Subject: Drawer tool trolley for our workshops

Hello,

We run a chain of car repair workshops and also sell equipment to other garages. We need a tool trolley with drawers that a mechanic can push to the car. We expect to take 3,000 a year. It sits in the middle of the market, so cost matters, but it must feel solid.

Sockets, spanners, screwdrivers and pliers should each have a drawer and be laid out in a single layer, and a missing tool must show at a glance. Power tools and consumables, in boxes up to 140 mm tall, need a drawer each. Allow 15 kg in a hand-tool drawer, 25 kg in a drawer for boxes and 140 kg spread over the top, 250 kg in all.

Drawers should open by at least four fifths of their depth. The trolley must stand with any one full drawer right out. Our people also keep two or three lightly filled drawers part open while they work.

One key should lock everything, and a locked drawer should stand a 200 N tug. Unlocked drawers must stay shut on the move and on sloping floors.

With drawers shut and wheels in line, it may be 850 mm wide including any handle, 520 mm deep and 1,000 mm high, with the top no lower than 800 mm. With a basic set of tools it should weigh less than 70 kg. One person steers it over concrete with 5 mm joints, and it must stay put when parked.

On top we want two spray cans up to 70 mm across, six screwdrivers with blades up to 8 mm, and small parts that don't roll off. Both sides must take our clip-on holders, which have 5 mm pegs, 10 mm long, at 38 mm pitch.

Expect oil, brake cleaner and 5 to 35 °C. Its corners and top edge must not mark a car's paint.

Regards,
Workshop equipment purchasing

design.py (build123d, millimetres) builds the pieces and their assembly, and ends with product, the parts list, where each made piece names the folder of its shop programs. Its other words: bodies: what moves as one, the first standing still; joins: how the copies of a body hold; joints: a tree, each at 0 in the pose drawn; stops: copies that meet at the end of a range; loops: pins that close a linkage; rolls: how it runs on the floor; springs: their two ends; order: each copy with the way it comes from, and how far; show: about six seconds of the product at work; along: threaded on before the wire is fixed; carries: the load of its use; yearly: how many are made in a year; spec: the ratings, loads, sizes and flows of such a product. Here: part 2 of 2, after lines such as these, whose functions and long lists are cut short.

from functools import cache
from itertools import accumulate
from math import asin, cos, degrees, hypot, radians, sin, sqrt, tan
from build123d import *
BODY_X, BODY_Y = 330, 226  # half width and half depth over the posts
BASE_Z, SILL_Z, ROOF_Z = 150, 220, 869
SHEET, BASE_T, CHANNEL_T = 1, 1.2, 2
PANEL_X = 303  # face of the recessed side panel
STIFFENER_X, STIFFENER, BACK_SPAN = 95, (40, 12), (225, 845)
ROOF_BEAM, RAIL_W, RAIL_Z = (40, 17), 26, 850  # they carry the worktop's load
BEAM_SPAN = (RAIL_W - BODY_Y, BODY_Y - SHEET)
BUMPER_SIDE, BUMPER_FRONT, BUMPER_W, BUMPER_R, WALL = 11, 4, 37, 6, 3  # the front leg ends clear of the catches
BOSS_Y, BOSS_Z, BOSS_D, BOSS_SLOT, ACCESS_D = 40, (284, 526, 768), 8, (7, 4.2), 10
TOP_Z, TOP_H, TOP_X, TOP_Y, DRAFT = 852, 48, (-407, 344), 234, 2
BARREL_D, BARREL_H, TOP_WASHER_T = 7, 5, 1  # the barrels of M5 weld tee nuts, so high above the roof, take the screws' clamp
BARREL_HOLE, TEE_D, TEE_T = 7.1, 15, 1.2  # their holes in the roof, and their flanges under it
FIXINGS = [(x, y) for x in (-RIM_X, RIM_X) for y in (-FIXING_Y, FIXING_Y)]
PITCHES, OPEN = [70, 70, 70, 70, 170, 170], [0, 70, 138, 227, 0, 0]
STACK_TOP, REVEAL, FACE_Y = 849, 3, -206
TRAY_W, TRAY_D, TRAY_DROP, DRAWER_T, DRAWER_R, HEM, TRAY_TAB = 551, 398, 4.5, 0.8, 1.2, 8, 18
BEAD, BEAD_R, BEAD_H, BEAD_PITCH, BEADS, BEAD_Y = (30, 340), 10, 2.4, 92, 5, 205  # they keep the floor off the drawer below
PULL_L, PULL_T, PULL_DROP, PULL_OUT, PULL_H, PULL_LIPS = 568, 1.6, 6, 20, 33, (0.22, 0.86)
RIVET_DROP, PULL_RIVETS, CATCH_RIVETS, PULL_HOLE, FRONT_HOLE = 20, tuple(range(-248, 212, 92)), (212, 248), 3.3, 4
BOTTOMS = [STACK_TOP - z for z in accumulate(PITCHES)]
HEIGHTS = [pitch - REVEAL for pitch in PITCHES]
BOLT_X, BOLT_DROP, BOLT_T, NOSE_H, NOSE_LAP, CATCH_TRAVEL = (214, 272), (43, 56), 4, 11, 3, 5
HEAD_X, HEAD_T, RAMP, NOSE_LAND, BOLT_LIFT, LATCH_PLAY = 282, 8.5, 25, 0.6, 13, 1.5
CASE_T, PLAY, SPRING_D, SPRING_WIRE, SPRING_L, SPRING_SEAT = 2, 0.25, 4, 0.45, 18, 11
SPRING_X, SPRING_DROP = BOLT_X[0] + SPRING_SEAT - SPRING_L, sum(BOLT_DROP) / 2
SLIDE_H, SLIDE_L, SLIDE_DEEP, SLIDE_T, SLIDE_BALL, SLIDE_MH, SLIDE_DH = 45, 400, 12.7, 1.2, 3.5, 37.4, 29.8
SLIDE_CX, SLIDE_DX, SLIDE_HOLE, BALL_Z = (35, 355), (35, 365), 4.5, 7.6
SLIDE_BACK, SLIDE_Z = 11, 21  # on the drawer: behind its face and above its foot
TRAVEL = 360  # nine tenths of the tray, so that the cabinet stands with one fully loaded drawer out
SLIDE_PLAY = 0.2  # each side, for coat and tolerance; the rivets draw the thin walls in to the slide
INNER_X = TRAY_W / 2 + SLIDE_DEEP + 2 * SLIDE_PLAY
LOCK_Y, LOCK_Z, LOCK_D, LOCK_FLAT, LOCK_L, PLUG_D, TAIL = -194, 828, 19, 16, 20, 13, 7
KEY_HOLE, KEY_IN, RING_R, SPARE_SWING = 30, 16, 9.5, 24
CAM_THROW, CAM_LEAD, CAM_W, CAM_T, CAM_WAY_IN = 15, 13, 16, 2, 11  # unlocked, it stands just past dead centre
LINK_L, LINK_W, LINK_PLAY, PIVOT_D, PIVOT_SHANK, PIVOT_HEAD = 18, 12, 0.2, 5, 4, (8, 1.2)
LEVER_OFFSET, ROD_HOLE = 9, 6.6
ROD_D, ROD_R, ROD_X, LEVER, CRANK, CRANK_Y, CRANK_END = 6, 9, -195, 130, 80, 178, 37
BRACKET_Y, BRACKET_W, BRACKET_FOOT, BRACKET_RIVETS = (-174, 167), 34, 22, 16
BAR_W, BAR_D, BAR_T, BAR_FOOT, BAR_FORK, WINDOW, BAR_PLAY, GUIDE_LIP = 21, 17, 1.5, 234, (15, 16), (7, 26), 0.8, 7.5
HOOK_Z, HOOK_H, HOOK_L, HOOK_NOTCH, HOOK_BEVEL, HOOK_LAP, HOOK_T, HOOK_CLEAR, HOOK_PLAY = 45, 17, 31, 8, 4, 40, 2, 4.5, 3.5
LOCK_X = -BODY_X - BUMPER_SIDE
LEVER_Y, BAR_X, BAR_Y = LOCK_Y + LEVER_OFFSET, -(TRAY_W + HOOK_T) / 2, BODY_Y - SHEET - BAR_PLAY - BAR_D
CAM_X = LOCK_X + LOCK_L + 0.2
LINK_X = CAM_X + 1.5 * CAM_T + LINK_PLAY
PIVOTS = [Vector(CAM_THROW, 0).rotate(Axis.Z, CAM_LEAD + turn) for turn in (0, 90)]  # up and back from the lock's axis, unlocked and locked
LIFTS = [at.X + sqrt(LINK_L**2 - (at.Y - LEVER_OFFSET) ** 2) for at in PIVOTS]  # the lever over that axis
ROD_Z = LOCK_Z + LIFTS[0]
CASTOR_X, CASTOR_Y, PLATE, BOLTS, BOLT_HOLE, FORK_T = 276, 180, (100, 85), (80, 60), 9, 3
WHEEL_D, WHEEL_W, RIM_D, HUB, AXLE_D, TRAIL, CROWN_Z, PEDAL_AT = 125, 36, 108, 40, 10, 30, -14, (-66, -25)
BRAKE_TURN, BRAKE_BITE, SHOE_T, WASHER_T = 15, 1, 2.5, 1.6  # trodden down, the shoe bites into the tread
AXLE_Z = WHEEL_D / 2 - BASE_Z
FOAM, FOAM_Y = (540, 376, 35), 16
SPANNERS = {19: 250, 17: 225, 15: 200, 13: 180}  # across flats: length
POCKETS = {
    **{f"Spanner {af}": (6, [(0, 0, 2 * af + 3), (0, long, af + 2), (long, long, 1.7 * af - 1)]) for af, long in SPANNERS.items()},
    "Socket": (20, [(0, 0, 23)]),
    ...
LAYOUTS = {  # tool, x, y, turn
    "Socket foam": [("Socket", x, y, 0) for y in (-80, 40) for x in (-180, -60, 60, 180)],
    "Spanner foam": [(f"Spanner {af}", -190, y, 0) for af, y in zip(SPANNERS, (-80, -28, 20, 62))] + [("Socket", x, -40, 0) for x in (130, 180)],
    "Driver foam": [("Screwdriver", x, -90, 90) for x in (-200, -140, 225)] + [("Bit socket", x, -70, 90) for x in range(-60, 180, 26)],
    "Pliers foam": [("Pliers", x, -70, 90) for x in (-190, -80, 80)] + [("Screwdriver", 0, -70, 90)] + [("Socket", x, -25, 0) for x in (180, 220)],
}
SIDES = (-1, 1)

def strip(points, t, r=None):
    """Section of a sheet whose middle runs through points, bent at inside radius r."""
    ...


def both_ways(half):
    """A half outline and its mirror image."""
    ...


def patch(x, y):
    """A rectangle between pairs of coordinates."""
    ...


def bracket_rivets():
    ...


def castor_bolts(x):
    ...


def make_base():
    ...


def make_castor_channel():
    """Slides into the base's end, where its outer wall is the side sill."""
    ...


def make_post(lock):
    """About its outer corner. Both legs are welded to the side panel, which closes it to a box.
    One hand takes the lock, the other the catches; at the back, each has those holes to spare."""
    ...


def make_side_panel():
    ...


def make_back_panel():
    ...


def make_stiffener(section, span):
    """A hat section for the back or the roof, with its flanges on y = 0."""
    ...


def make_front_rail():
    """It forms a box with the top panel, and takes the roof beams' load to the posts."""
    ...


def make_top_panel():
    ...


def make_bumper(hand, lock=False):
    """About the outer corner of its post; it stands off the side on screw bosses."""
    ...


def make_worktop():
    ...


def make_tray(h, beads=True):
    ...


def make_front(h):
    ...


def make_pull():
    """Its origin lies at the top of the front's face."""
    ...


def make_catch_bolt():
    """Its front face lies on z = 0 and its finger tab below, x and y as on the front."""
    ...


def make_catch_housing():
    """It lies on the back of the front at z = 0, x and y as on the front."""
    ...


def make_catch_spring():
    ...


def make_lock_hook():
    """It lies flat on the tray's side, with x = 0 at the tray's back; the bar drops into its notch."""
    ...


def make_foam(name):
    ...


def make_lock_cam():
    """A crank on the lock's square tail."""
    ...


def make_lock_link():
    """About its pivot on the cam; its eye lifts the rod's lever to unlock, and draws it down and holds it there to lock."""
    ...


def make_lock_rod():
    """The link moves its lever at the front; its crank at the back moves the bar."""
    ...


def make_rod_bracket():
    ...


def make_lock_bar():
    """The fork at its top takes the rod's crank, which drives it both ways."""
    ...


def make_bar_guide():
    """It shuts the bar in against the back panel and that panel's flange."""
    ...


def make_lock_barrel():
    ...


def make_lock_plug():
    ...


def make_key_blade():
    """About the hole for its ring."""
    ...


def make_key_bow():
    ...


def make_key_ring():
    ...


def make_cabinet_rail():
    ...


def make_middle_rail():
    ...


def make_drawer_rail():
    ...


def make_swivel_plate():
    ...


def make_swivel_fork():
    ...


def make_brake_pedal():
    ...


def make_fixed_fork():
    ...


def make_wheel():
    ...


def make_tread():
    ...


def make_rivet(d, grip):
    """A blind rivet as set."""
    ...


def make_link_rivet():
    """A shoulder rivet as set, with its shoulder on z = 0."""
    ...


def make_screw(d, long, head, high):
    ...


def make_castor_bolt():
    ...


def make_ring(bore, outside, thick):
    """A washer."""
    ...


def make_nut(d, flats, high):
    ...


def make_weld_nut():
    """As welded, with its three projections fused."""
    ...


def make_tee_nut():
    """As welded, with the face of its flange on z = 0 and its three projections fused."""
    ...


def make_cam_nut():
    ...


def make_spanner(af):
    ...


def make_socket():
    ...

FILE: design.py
def make_round_tool(height, *steps):
    """Steps (x0, x1, d) about an axis at that height."""
    with BuildPart() as tool:
        with BuildSketch(Plane.XY.offset(height)):
            add([patch((x0, x1), (0, d / 2)) for x0, x1, d in steps])
        revolve(axis=Axis((0, 0, height), (1, 0, 0)))
    return tool.part

def make_pliers_head():
    with BuildPart() as head:
        with BuildSketch():
            Polygon([(x, y) for y, x in both_ways([(13, 100), (13, 135), (3, 180)])], align=None)
            add(patch((138, 180), (-0.4, 0.4)), mode=Mode.SUBTRACT)
        extrude(amount=11)
    return head.part


def make_pliers_grips():
    with BuildPart() as pair:
        with BuildSketch():
            add([strip([(0, 19 * s), (50, 22 * s), (96, 6 * s)], 10, 60) for s in SIDES] + [patch((92, 100), (-12, 12))])
        extrude(amount=11)
    return pair.part


# ---- Places

def facing(at, way, x=None):
    return Location(Plane(at, x_dir=x, z_dir=way))


DRAWERS = range(len(PITCHES))
DRAWER_AT = [Pos(0, FACE_Y - out, z) for out, z in zip(OPEN, BOTTOMS)]
FRONT_AT = [at * Pos(0, 0, h) for at, h in zip(DRAWER_AT, HEIGHTS)]
CATCH_AT = [at * facing((0, DRAWER_T, 0), (0, 1, 0), (1, 0, 0)) for at in FRONT_AT]
FOAM_AT = [at * Pos(0, FOAM_Y + FOAM[1] / 2, 2 * DRAWER_T + BEAD_H + FOAM[2]) for at in DRAWER_AT]
TOOLS = [(tool, k, FOAM_AT[k] * Location((x, y, -POCKETS[tool][0]), turn)) for k, layout in enumerate(LAYOUTS.values()) for tool, x, y, turn in layout]
CORNERS = [Location((i * BODY_X, j * BODY_Y, 0), 90 + 90 * j) for i, j in ((-1, -1), (1, 1), (1, -1), (-1, 1))]
SWIVELS, FIXED = ([Pos(s * CASTOR_X, y, BASE_Z) for y in (-CASTOR_Y, CASTOR_Y)] for s in SIDES)
WHEELS = [at * Location((x, 0, AXLE_Z), (90, 0, 0)) for places, x in ((SWIVELS, -TRAIL), (FIXED, 0)) for at in places]
LOCK_AT = facing((LOCK_X, LOCK_Y, LOCK_Z), (-1, 0, 0), (0, 0, 1))
CAM_AT = LOCK_AT * Pos(0, 0, LOCK_X - CAM_X - CAM_T)
PIVOT_AT = CAM_AT * Location(PIVOTS[0], degrees(asin((LEVER_OFFSET - PIVOTS[0].Y) / LINK_L)))
RING_AT = LOCK_AT * Pos(-RING_R, 0, KEY_HOLE)
KEYS = [LOCK_AT * Pos(0, 0, KEY_HOLE), RING_AT * Location((-RING_R, 0, 0), (0, 90 - SPARE_SWING, 0))]


def rails(share):
    """Places of one rail of every slide, which is out by this share of its drawer's opening."""
    return [facing((s * (INNER_X - SLIDE_PLAY), FACE_Y + SLIDE_BACK - share * OPEN[k], BOTTOMS[k] + SLIDE_Z), (-s, 0, 0), (0, -1, 0)) for k in DRAWERS for s in SIDES]


def laid(tool, part):
    return [at * part for name, _, at in TOOLS if name == tool]


def placed(places, part):
    return [at * part for at in places]


if __name__ == "__main__":
    back, middle = BODY_Y - SHEET, sum(BACK_SPAN) / 2
    feet = castor_bolts(-CASTOR_X) + castor_bolts(CASTOR_X)
    bosses = [at * facing((s * SHEET, BOSS_Y, z), (s, 0, 0)) for at, s in zip(CORNERS, (1, 1, -1, -1)) for z in BOSS_Z]
    assembly = Compound(children=[
        make_base(),  # Base-1
        *placed([Location((s * CASTOR_X, 0, 0), 90 - 90 * s) for s in SIDES], make_castor_channel()),  # Castor channel
        *placed([Pos(*at, BASE_Z + BASE_T + CHANNEL_T) for at in feet], make_weld_nut()),  # Castor nut
        *placed(CORNERS[:2], make_post(lock=True)),  # Lock post
        *placed(CORNERS[2:], make_post(lock=False)),  # Catch post
        *placed([Location((s * PANEL_X, 0, 0), -90 * s) for s in SIDES], make_side_panel()),  # Side panel
        Pos(0, BODY_Y) * make_back_panel(),  # Back panel-1
        *placed([Pos(s * STIFFENER_X, back, middle) for s in SIDES], make_stiffener(STIFFENER, BACK_SPAN)),  # Back stiffener
        Pos(BAR_X, back, middle) * make_bar_guide(),  # Bar guide-1
        Pos(0, 0, ROOF_Z) * make_top_panel(),  # Top panel-1
        make_front_rail(),  # Front rail-1
        *placed([Location((s * STIFFENER_X, sum(BEAM_SPAN) / 2, ROOF_Z - SHEET), (90, 0, 0)) for s in SIDES], make_stiffener(ROOF_BEAM, BEAM_SPAN)),  # Roof beam
        *placed([Pos(*at, ROOF_Z - SHEET) for at in FIXINGS], make_tee_nut()),  # Worktop nut
        CORNERS[0] * make_bumper(1, lock=True),  # Lock bumper-1
        CORNERS[1] * make_bumper(1),  # Left-hand bumper-1
        *placed(CORNERS[2:], make_bumper(-1)),  # Right-hand bumper
        *placed(bosses, make_screw(3.5, 9.5, 6.6, 2.9)),  # Bumper screw
        Pos(0, 0, TOP_Z) * make_worktop(),  # Worktop-1
        *placed([Pos(*at, ROOF_Z + BARREL_H) for at in FIXINGS], make_ring(5.3, 12, TOP_WASHER_T)),  # Worktop washer
        *placed([Pos(*at, ROOF_Z + BARREL_H + TOP_WASHER_T) for at in FIXINGS], make_screw(5, 8, 9.5, 2.75)),  # Worktop screw
        LOCK_AT * make_lock_barrel(),  # Lock barrel-1
        LOCK_AT * make_lock_plug(),  # Lock plug-1
        LOCK_AT * Pos(0, 0, -BUMPER_SIDE - SHEET - 3) * make_nut(LOCK_D, 22, 3),  # Lock nut-1
        CAM_AT * make_lock_cam(),  # Lock cam-1
        CAM_AT * Rot(180, 0, 0) * make_cam_nut(),  # Cam nut-1
        PIVOT_AT * Pos(0, 0, -CAM_T - LINK_PLAY) * make_lock_link(),  # Lock link-1
        PIVOT_AT * make_link_rivet(),  # Link rivet-1
        *placed(KEYS, make_key_blade()),  # Key blade
        *placed(KEYS, make_key_bow()),  # Key bow
        RING_AT * make_key_ring(),  # Key ring-1
        Pos(ROD_X, 0, ROD_Z) * make_lock_rod(),  # Lock rod-1
        *placed([Location((ROD_X, y, ROD_Z), 90 + 90 * s) for y, s in zip(BRACKET_Y, SIDES)], make_rod_bracket()),  # Rod bracket
        *placed([Pos(*at, ROOF_Z) for at in bracket_rivets()], make_rivet(4, SHEET + BASE_T)),  # Bracket rivet
        Pos(BAR_X, BAR_Y) * make_lock_bar(),  # Lock bar-1
        *placed(rails(0), make_cabinet_rail()),  # Cabinet rail
        *placed(rails(0.5), make_middle_rail()),  # Middle rail
        *placed(rails(1), make_drawer_rail()),  # Drawer rail
        *placed([at * Pos(-x, 0, SLIDE_T) for at in rails(0) for x in SLIDE_CX], make_rivet(4, SLIDE_T + SLIDE_PLAY + SHEET)),  # Post rivet
        *placed([at * Pos(-x, 0, SLIDE_DEEP + SLIDE_PLAY + DRAWER_T) for at in rails(1) for x in SLIDE_DX], make_rivet(4, SLIDE_T + SLIDE_PLAY + DRAWER_T)),  # Tray rivet
        *placed(DRAWER_AT[:4], make_tray(HEIGHTS[0])),  # Shallow tray
        *placed(DRAWER_AT[4:], make_tray(HEIGHTS[-1])),  # Deep tray
        *placed(DRAWER_AT[:4], make_front(HEIGHTS[0])),  # Shallow front
        *placed(DRAWER_AT[4:], make_front(HEIGHTS[-1])),  # Deep front
        *placed([at * facing((BAR_X - HOOK_T / 2, TRAY_D, HOOK_Z), (1, 0, 0), (0, 1, 0)) for at in DRAWER_AT], make_lock_hook()),  # Lock hook
        *placed(FRONT_AT, make_pull()),  # Pull
        *placed([at * Pos(x, RIVET_DROP) for at in CATCH_AT for x in PULL_RIVETS], make_rivet(3.2, DRAWER_T + PULL_T)),  # Pull rivet
        *placed([at * Pos(0, 0, PLAY) for at in CATCH_AT], make_catch_bolt()),  # Catch bolt
        *placed([at * Location((SPRING_X, SPRING_DROP, PLAY + BOLT_T / 2), (0, 90, 0)) for at in CATCH_AT], make_catch_spring()),  # Catch spring
        *placed(CATCH_AT, make_catch_housing()),  # Catch housing
        *placed([at * Pos(x, RIVET_DROP, CASE_T) for at in CATCH_AT for x in CATCH_RIVETS], make_rivet(3.2, CASE_T + DRAWER_T + PULL_T)),  # Catch rivet
        FOAM_AT[0] * make_foam("Socket foam"),  # Socket foam-1
        FOAM_AT[1] * make_foam("Spanner foam"),  # Spanner foam-1
        FOAM_AT[2] * make_foam("Driver foam"),  # Driver foam-1
        FOAM_AT[3] * make_foam("Pliers foam"),  # Pliers foam-1
        *laid("Spanner 19", make_spanner(19)),  # Spanner 19
        *laid("Spanner 17", make_spanner(17)),  # Spanner 17
        *laid("Spanner 15", make_spanner(15)),  # Spanner 15
        *laid("Spanner 13", make_spanner(13)),  # Spanner 13
        *laid("Socket", make_socket()),  # Socket
        *laid("Bit socket", make_round_tool(6.5, (0, 34, 13), (34, 50, 6))),  # Bit socket
        *laid("Screwdriver", make_round_tool(15, (-10, 0, 22), (0, 60, 30), (60, 72, 22), (72, 80, 28))),  # Screwdriver
        *laid("Screwdriver", make_round_tool(15, (80, 205, 6))),  # Screwdriver blade
        *laid("Pliers", make_pliers_grips()),  # Pliers

        *laid("Pliers", make_pliers_head()),  # Pliers head
        *placed(SWIVELS, make_swivel_plate()),  # Swivel plate
        *placed(SWIVELS, make_swivel_fork()),  # Swivel fork
        *placed(SWIVELS, make_brake_pedal()),  # Brake pedal

        *placed(FIXED, make_fixed_fork()),  # Fixed fork
        *placed(WHEELS[:2], make_wheel()),  # Swivel wheel
        *placed(WHEELS[:2], make_tread()),  # Swivel tread
        *placed(WHEELS[2:], make_wheel()),  # Fixed wheel
        *placed(WHEELS[2:], make_tread()),  # Fixed tread
        *placed([facing((*at, BASE_Z - FORK_T), (0, 0, -1)) for at in feet], make_ring(8.4, 16, WASHER_T)),  # Castor washer
        *placed([facing((*at, BASE_Z - FORK_T - WASHER_T), (0, 0, -1)) for at in feet], make_castor_bolt()),  # Castor bolt
    ])


# ---- Product

def copies(name, count, k=0):
    """The k-th set of so many copies."""
    return [f"{name}-{k * count + i + 1}" for i in range(count)]


def made(material, finish, *names):
    return {name: {"folder": name.lower().replace(" ", "_").replace("-", "_"), "material": material, "finish": finish} for name in names}


def bought(unit, material, finish, *names, **more):
    return {name: {"bought": unit, "material": material, "finish": finish, **more} for name in names}


def thread(male, d, pitch, z0, z1):
    return [{"male": male, "d": d, "pitch": pitch, "from": [0, 0, z0], "to": [0, 0, z1]}]


def put(names, way, travel):
    return {"put": [names] if isinstance(names, str) else names, "from": way, "travel": travel}


def group(name, first, steps, way, travel):
    return [{"group": name, "steps": [{"put": first}, *steps]}, put("@" + name, way, travel)]


def drawn(n, opening):
    """The stages of drawer n's slides at that opening."""
    return {f"{name} {n}": (opening - OPEN[n - 1]) / 2 for name in ("left middle rail", "right middle rail", "drawer")}


def joint(name, kind, on, at, axis, **more):
    return {"name": name, "type": kind, "on": on, "moves": name, "at": list(at), "axis": axis, **more}


LEFT, RIGHT, FRONT, BACK, BELOW, ABOVE = [-1, 0, 0], [1, 0, 0], [0, -1, 0], [0, 1, 0], [0, 0, -1], [0, 0, 1]
BLACK, RED, ZINC = "#20242c paint", "#f5482c paint", "zinc steel"
SLIDE, LOCK = "three-rail ball slide for tool drawers with release lever, 400 long, 45 high, opens 360, 45 kg a pair", "cam lock 19 x 20 with square tail, 90 degrees, 2 keys that come out locked and unlocked"
SWIVEL, RIGID = "swivel castor with over-centre brake on wheel and swivel, 125 x 36 PU on PP, plate 100 x 85, 150 kg", "fixed castor, 125 x 36 PU on PP, plate 100 x 85, 150 kg"
BAR_STROKE = (LIFTS[0] - LIFTS[1]) * CRANK / (ROD_X - LINK_X)
SHUT = drawn(2, 0) | drawn(3, 0) | drawn(4, 0)
POSTS = ["Lock post-1", "Lock post-2", "Catch post-1", "Catch post-2"]
BEAMS = copies("Roof beam", 2)
WALLS = [("Side panel-1", POSTS[0], POSTS[3]), ("Side panel-2", POSTS[1], POSTS[2])]

pieces = {
    **made("steel DC01", BLACK, "Base", "Castor channel", "Lock post", "Catch post", "Side panel", "Back panel", "Back stiffener", "Bar guide", "Top panel", "Front rail", "Roof beam"),
    **made("steel DC01", RED, "Shallow tray", "Deep tray", "Shallow front", "Deep front", "Lock hook"),
    **made("steel DC01", ZINC, "Lock cam", "Lock link", "Rod bracket"),
    **made("galvanised steel DX51D", ZINC, "Lock bar"),
    **made("mild steel S235", ZINC, "Lock rod"),
    **made("PP", "#262a31 plastic", "Lock bumper", "Left-hand bumper", "Right-hand bumper"),
    **made("PP", "#353941 plastic", "Worktop"),
    **made("aluminium 6063-T6", "aluminium", "Pull"),
    **made("zinc", "nickel", "Catch bolt"),
    **made("PA6", "black plastic", "Catch housing"),
    **made("stainless steel 304", "stainless steel", "Catch spring"),
    **made("foam", "#2a2a2c foam", *LAYOUTS),  # EVA; its pockets are a little tight and grip the tools
    **bought("hexagon weld nut M8, DIN 929", "mild steel", "steel", "Castor nut", threads=thread(False, 8, 1.25, -0.9, 6.5)),
    **bought("weld tee nut M5, barrel 7 x 6, flange 15 x 1.2 with three projections", "mild steel", "steel", "Worktop nut", threads=thread(False, 5, 0.8, -TEE_T, SHEET + BARREL_H)),
    "Castor bolt": {"bought": "ISO4017 M8x16"},  # with a thread-locking patch
    "Castor washer": {"bought": "ISO7089 M8"},
    "Worktop screw": {"bought": "ISO7380 M5x8", "finish": "blackened steel"},  # with a thread-locking patch
    **bought("washer 5.3 x 12 x 1, NF E 25-514 M", "mild steel", "blackened steel", "Worktop washer"),
    "Bumper screw": {"bought": "TAPPING 3.5x9.5"},
    "Cam nut": {"bought": "ISO7040 M6"},
    **bought("steel blind rivet 4 x 6, dome, zinc steel, grip 1 to 2.5", "mild steel", ZINC, "Post rivet", "Tray rivet", "Bracket rivet", set=True),
    **bought("shoulder rivet 4, shoulder 5 x 2.4", "mild steel", ZINC, "Link rivet", set=True),
    **bought("blind rivet 3.2 x 6, dome, aluminium, grip 1.5 to 3.5", "aluminium", "aluminium", "Pull rivet", set=True),
    **bought("blind rivet 3.2 x 8, dome, aluminium, grip 3.5 to 5", "aluminium", "aluminium", "Catch rivet", set=True),
    **bought(SLIDE, ZINC, ZINC, "Cabinet rail", "Middle rail", "Drawer rail", grams=195),
    **bought(LOCK, "zinc die-cast", "chrome", "Lock barrel", threads=thread(True, LOCK_D, 1, 0, -LOCK_L)),
    **bought(LOCK, "zinc die-cast", "chrome", "Lock plug", threads=thread(True, 6, 1, -LOCK_L - CAM_T, -LOCK_L - 9.7)),
    **bought("lock nut M19 x 1", ZINC, ZINC, "Lock nut", threads=thread(False, LOCK_D, 1, 0, 3)),  # set with thread-locker
    **bought("key with a plastic bow", "brass", "nickel", "Key blade"),
    **bought("key with a plastic bow", "PP", "black plastic", "Key bow"),
    **bought("split key ring 20", "spring steel", "nickel", "Key ring"),
    **bought(SWIVEL, ZINC, ZINC, "Swivel plate", "Swivel fork", "Brake pedal"),
    **bought(SWIVEL, "PP", "black plastic", "Swivel wheel"),
    **bought(SWIVEL, "polyurethane", "#d9483c plastic", "Swivel tread"),
    **bought(RIGID, ZINC, ZINC, "Fixed fork"),
    **bought(RIGID, "PP", "black plastic", "Fixed wheel"),
    **bought(RIGID, "polyurethane", "#d9483c plastic", "Fixed tread"),
    **{f"Spanner {af}": {"bought": f"combination spanner {af} mm", "material": "steel", "finish": "chrome", "prop": True} for af in SPANNERS},
    **bought("socket, 1/2 inch drive", "steel", "chrome", "Socket", prop=True),
    **bought("bit socket, 1/4 inch drive", "steel", "steel", "Bit socket", prop=True),
    **bought("screwdriver 6 x 125", "PP", "#b5242a plastic", "Screwdriver", prop=True),
    **bought("screwdriver 6 x 125", "steel", "chrome", "Screwdriver blade", prop=True),
    **bought("combination pliers 180", "PP", "#b5242a plastic", "Pliers", prop=True),
    **bought("combination pliers 180", "steel", "blackened steel", "Pliers head", prop=True),
}

# Spot welds where both electrodes reach: channels to base, the posts' inner feet to the side panels, stiffeners, guide and beams to their panels.
# MIG plug welds from outside where a lap backs onto a closed box: the posts' outer legs to the side panels, the top panel's flanges all round.
# MIG stitches for the rest: the back panel from behind, in the grooves beside the posts, and each edge that stands on a face.
joins = [[nut, f"Castor channel-{k + 1}", "weld"] for k in (0, 1) for nut in copies("Castor nut", 8, k)]
joins += [[copy, "Base-1", "weld"] for copy in copies("Castor channel", 2) + POSTS + ["Back panel-1"]]
joins += [[panel, copy, "weld"] for k, (panel, *posts) in enumerate(WALLS) for copy in posts + [f"Castor channel-{k + 1}", "Top panel-1"]]
joins += [[copy, "Back panel-1", "weld"] for copy in POSTS[1::2] + copies("Back stiffener", 2) + ["Bar guide-1"] + BEAMS]
joins += [[copy, "Top panel-1", "weld"] for copy in POSTS + ["Back panel-1", "Front rail-1"] + BEAMS]
joins += [[nut, "Top panel-1", "weld"] for nut in copies("Worktop nut", 4)]  # projection welds
joins += [[copy, "Front rail-1", "weld"] for copy in POSTS[::2] + BEAMS]
joins += [["Key ring-1", "Key bow-1", "linked"], ["Link rivet-1", "Lock cam-1", "stake"]]

bodies = {"body": ["Base-1"], "lock": ["Lock plug-1", "Lock cam-1", "Cam nut-1", "Link rivet-1"], "key": ["Key blade-1", "Key bow-1", "Key ring-1"],
          "spare key": ["Key blade-2", "Key bow-2"], "link": ["Lock link-1"], "rod": ["Lock rod-1"], "bar": ["Lock bar-1"]}
joints = [
    joint("lock", "hinge", "body", LOCK_AT.position, LEFT, range=[0, 90], after=SHUT),
    joint("key", "slide", "lock", LOCK_AT.position, LEFT, range=[0, KEY_IN], comes_out=True),
    joint("spare key", "hinge", "key", RING_AT.position, LEFT, range=[-90, 0], slack=True),
    joint("link", "hinge", "lock", PIVOT_AT.position, LEFT),
    joint("rod", "hinge", "body", (ROD_X, 0, ROD_Z), BACK),
    joint("bar", "slide", "body", (BAR_X, BAR_Y, ROD_Z), ABOVE),
]
stops, springs, carries = [], [], [{"on": ["Worktop-1"], "newtons": 1600}]  # 300 kg with the drawers; there is no interlock: a label gives the drawers' ratings and says to open one loaded drawer at a time

order = [{"put": ["Base-1"]}]
for k, way in enumerate((LEFT, RIGHT)):
    order += group(f"castor channel {k + 1}", [f"Castor channel-{k + 1}"], [put(copies("Castor nut", 8, k), ABOVE, 10)], way, 130)
for k, (panel, *posts) in enumerate(WALLS):
    order += group(f"side {k + 1}", [panel], [put(post, FRONT if post.endswith("1") else BACK, 100) for post in posts], ABOVE, 100)
order += group("back", ["Back panel-1"], [put(copies("Back stiffener", 2) + ["Bar guide-1"], FRONT, 40)], BACK, 60)
order += group("top", ["Top panel-1"], [put(copies("Worktop nut", 4) + ["Front rail-1"], BELOW, 30), put(BEAMS, BELOW, 30)], ABOVE, 40)
order += [put("Lock bar-1", ABOVE, 660)]  # the first piece after coating
order += [put(["Lock bumper-1", "Right-hand bumper-2"], LEFT, 70), put(["Left-hand bumper-1", "Right-hand bumper-1"], RIGHT, 70)]
order += [put(copies("Bumper screw", len(BOSS_Z), k), way, 70) for k, way in enumerate((RIGHT, LEFT, LEFT, RIGHT))]
order += [put(["Lock barrel-1", "Lock plug-1"], LEFT, 40), put("Lock nut-1", RIGHT, 60),
          {"group": "cam", "steps": [{"put": ["Lock cam-1"]}, put("Lock link-1", RIGHT, 10), put("Link rivet-1", RIGHT, 10)]},
          {"put": ["@cam"], "path": [[CAM_WAY_IN, 0, 0], [0, 0, 70]]}, put("Cam nut-1", RIGHT, 50),
          {"group": "rod", "steps": [{"put": ["Lock rod-1"]}, {"put": copies("Rod bracket", 2), "along": "Lock rod-1"}]},
          {"put": ["@rod"], "path": [[40, 0, 0], [0, 0, -60], [0, -480, 0]]}, put(copies("Bracket rivet", 4), ABOVE, 20)]

for k, kind in enumerate(("Swivel", "Swivel", "Fixed", "Fixed")):
    n, wheel = k % 2 + 1, f"wheel {k + 1}"
    bodies[wheel] = [f"{kind} wheel-{n}", f"{kind} tread-{n}"]
    if kind == "Swivel":
        bodies |= {f"swivel {n}": [f"Swivel fork-{n}"], f"brake {n}": [f"Brake pedal-{n}"]}
        joints += [joint(f"swivel {n}", "hinge", "body", SWIVELS[k].position, ABOVE),
                   joint(f"brake {n}", "hinge", f"swivel {n}", SWIVELS[k].position + (PEDAL_AT[0], 0, PEDAL_AT[1]), FRONT, range=[0, BRAKE_TURN], holds_by=[f"Brake pedal-{n}", f"Swivel fork-{n}"])]
    joints += [joint(wheel, "hinge", f"swivel {n}" if kind == "Swivel" else "body", WHEELS[k].position, BACK)]
    order += [put([f"{kind} fork-{n}", *bodies[wheel]] + [f"Swivel plate-{n}", f"Brake pedal-{n}"] * (kind == "Swivel"), BELOW, 30)]
order += [{"put": copies(name, 16)[k::2], "path": [[0, 0, -drop], [0, 20 * s, 0], [0, 0, -150]]}
          for name, drop in (("Castor washer", 5), ("Castor bolt", 20)) for k, s in enumerate(SIDES)]

# The drawer rails unclip: they are riveted to the bare tray on the bench, and the foam and tools go in last.
for k in reversed(DRAWERS):
    n, out = k + 1, OPEN[k]
    tray, front = (f"Shallow {part}-{n}" if k < 4 else f"Deep {part}-{n - 4}" for part in ("tray", "front"))
    hook, pull, bolt, spring, housing = (f"{name}-{n}" for name in ("Lock hook", "Pull", "Catch bolt", "Catch spring", "Catch housing"))
    drawer, catch, at = f"drawer {n}", f"catch {n}", DRAWER_AT[k].position + (0, SLIDE_L / 2, SLIDE_Z)
    joins += [[front, tray, "weld"], [hook, tray, "weld"]]  # spot welds
    steps = [put(front, FRONT, 40), put(hook, LEFT, 20), put(pull, FRONT, 20)]  # the drawer is coated between hook and pull
    way_in = [[0, 12, 0], [-25, 0, 0], [0, 20, 0], [0, 0, 70]]
    steps += [{"put": [bolt], "path": [[0, 0, BOLT_LIFT], *way_in]}, {"put": [spring], "path": way_in}, {"put": [housing], "path": way_in}]
    steps += [put(copies("Pull rivet", len(PULL_RIVETS), k) + copies("Catch rivet", 2, k), BACK, 20)]
    if k < len(LAYOUTS):
        foam, tools = f"{list(LAYOUTS)[k]}-1", [f"{tool}-{[t[0] for t in TOOLS[:i + 1]].count(tool)}" for i, (tool, j, _) in enumerate(TOOLS) if j == k]
        ends = [tool.replace("-", " blade-" if "driver" in tool else " head-") for tool in tools if tool.startswith(("Screwdriver", "Pliers"))]
        joins += [[foam, tray, "rests"]]
        steps += [put(foam, ABOVE, 70), put(tools + ends, ABOVE, 70)]
    bodies |= {drawer: [tray, *copies("Drawer rail", 2, k), *copies("Tray rivet", 4, k)] + [copy for step in steps for copy in step["put"] if copy != bolt], catch: [bolt]}
    left, right, _ = drawn(n, 0)
    stage, freed = [-out / 2, (TRAVEL - out) / 2], {catch: CATCH_TRAVEL}
    joints += [joint(left, "slide", "body", at, FRONT, range=stage, after=freed), joint(drawer, "slide", left, at, FRONT, range=stage, after=freed),
               joint(right, "slide", "body", at, FRONT, range=stage, after=freed | {drawer: stage[1], left: -out / 2})]
    for i, (middle, inward) in enumerate(((left, RIGHT), (right, LEFT)), 2 * k):
        bodies[middle] = copies("Middle rail", 1, i)
        order += [{"put": [f"{rail} rail-{i + 1}" for rail in ("Cabinet", "Middle", "Drawer")], "path": [[0, -5, 0], [30 * inward[0], 0, 0]]},
                  put(copies("Post rivet", 2, i), inward, 20)]
    order += group(drawer, [tray], steps, FRONT, 470) + [put(copies("Tray rivet", 2, 2 * k + i), way, 20) for i, way in enumerate((RIGHT, LEFT))]
    seat = (CATCH_AT[k] * Pos(SPRING_X, SPRING_DROP, PLAY + BOLT_T / 2)).position
    joints += [joint(catch, "slide", drawer, seat, LEFT, range=[0, CATCH_TRAVEL])]
    stops += [{"joint": catch, "at": 0, "between": [bolt, housing]}, {"joint": catch, "at": CATCH_TRAVEL, "between": [bolt, front]}]
    springs += [{"copy": spring, "from": [drawer, list(seat)], "to": [catch, list(seat + (SPRING_L, 0, 0))]}]
    carries += [{"on": [tray], "newtons": 200 if k < 4 else 300}]

order += [put("Worktop-1", ABOVE, 40), put(copies("Worktop washer", 4), ABOVE, 50), put(copies("Worktop screw", 4), ABOVE, 50),
          put(bodies["key"][:2], LEFT, 60), put(bodies["spare key"], FRONT, 80), {"put": ["Key ring-1"], "in_place": "wound"}]

product = {
    "name": "Six-drawer roller tool cabinet",
    "yearly": 3000,
    "pieces": pieces, "bodies": bodies, "joins": joins, "joints": joints, "stops": stops, "springs": springs, "order": order, "carries": carries,
    "loops": [{"type": "slot", "between": ["rod", "link"], "at": [LINK_X, LEVER_Y, ROD_Z], "axis": BACK, "along": RIGHT},
              {"type": "slot", "between": ["bar", "rod"], "at": [ROD_X - CRANK, BAR_Y + BAR_T / 2, ROD_Z], "axis": BACK, "along": RIGHT}],
    "rolls": {"along": RIGHT, "wheels": [[f"wheel {k + 1}", bodies[f"wheel {k + 1}"][1]] for k in range(4)]},
    "show": [
        {"move": {f"catch {n}": CATCH_TRAVEL for n in (2, 3, 4)}, "seconds": 0.2},
        {"move": SHUT, "seconds": 1},
        {"move": {f"catch {n}": 0 for n in (2, 3, 4)}, "seconds": 0.2},
        {"move": {"lock": 90, "spare key": -90}, "seconds": 0.6},
        {"move": {"roll": -300}, "seconds": 1.4},
        {"move": {"brake 1": BRAKE_TURN, "brake 2": BRAKE_TURN}, "seconds": 0.3},
        {"move": {"lock": 0, "spare key": 0}, "seconds": 0.6},
        {"move": {"catch 2": CATCH_TRAVEL}, "seconds": 0.2},
        {"move": drawn(2, TRAVEL), "seconds": 1.5},
    ],
    "spec": {"size": [770, None, 900], "work": [{"drive": "lock", "by": "finger", "out": "bar", "travel": round(BAR_STROKE, 1)}]},
}
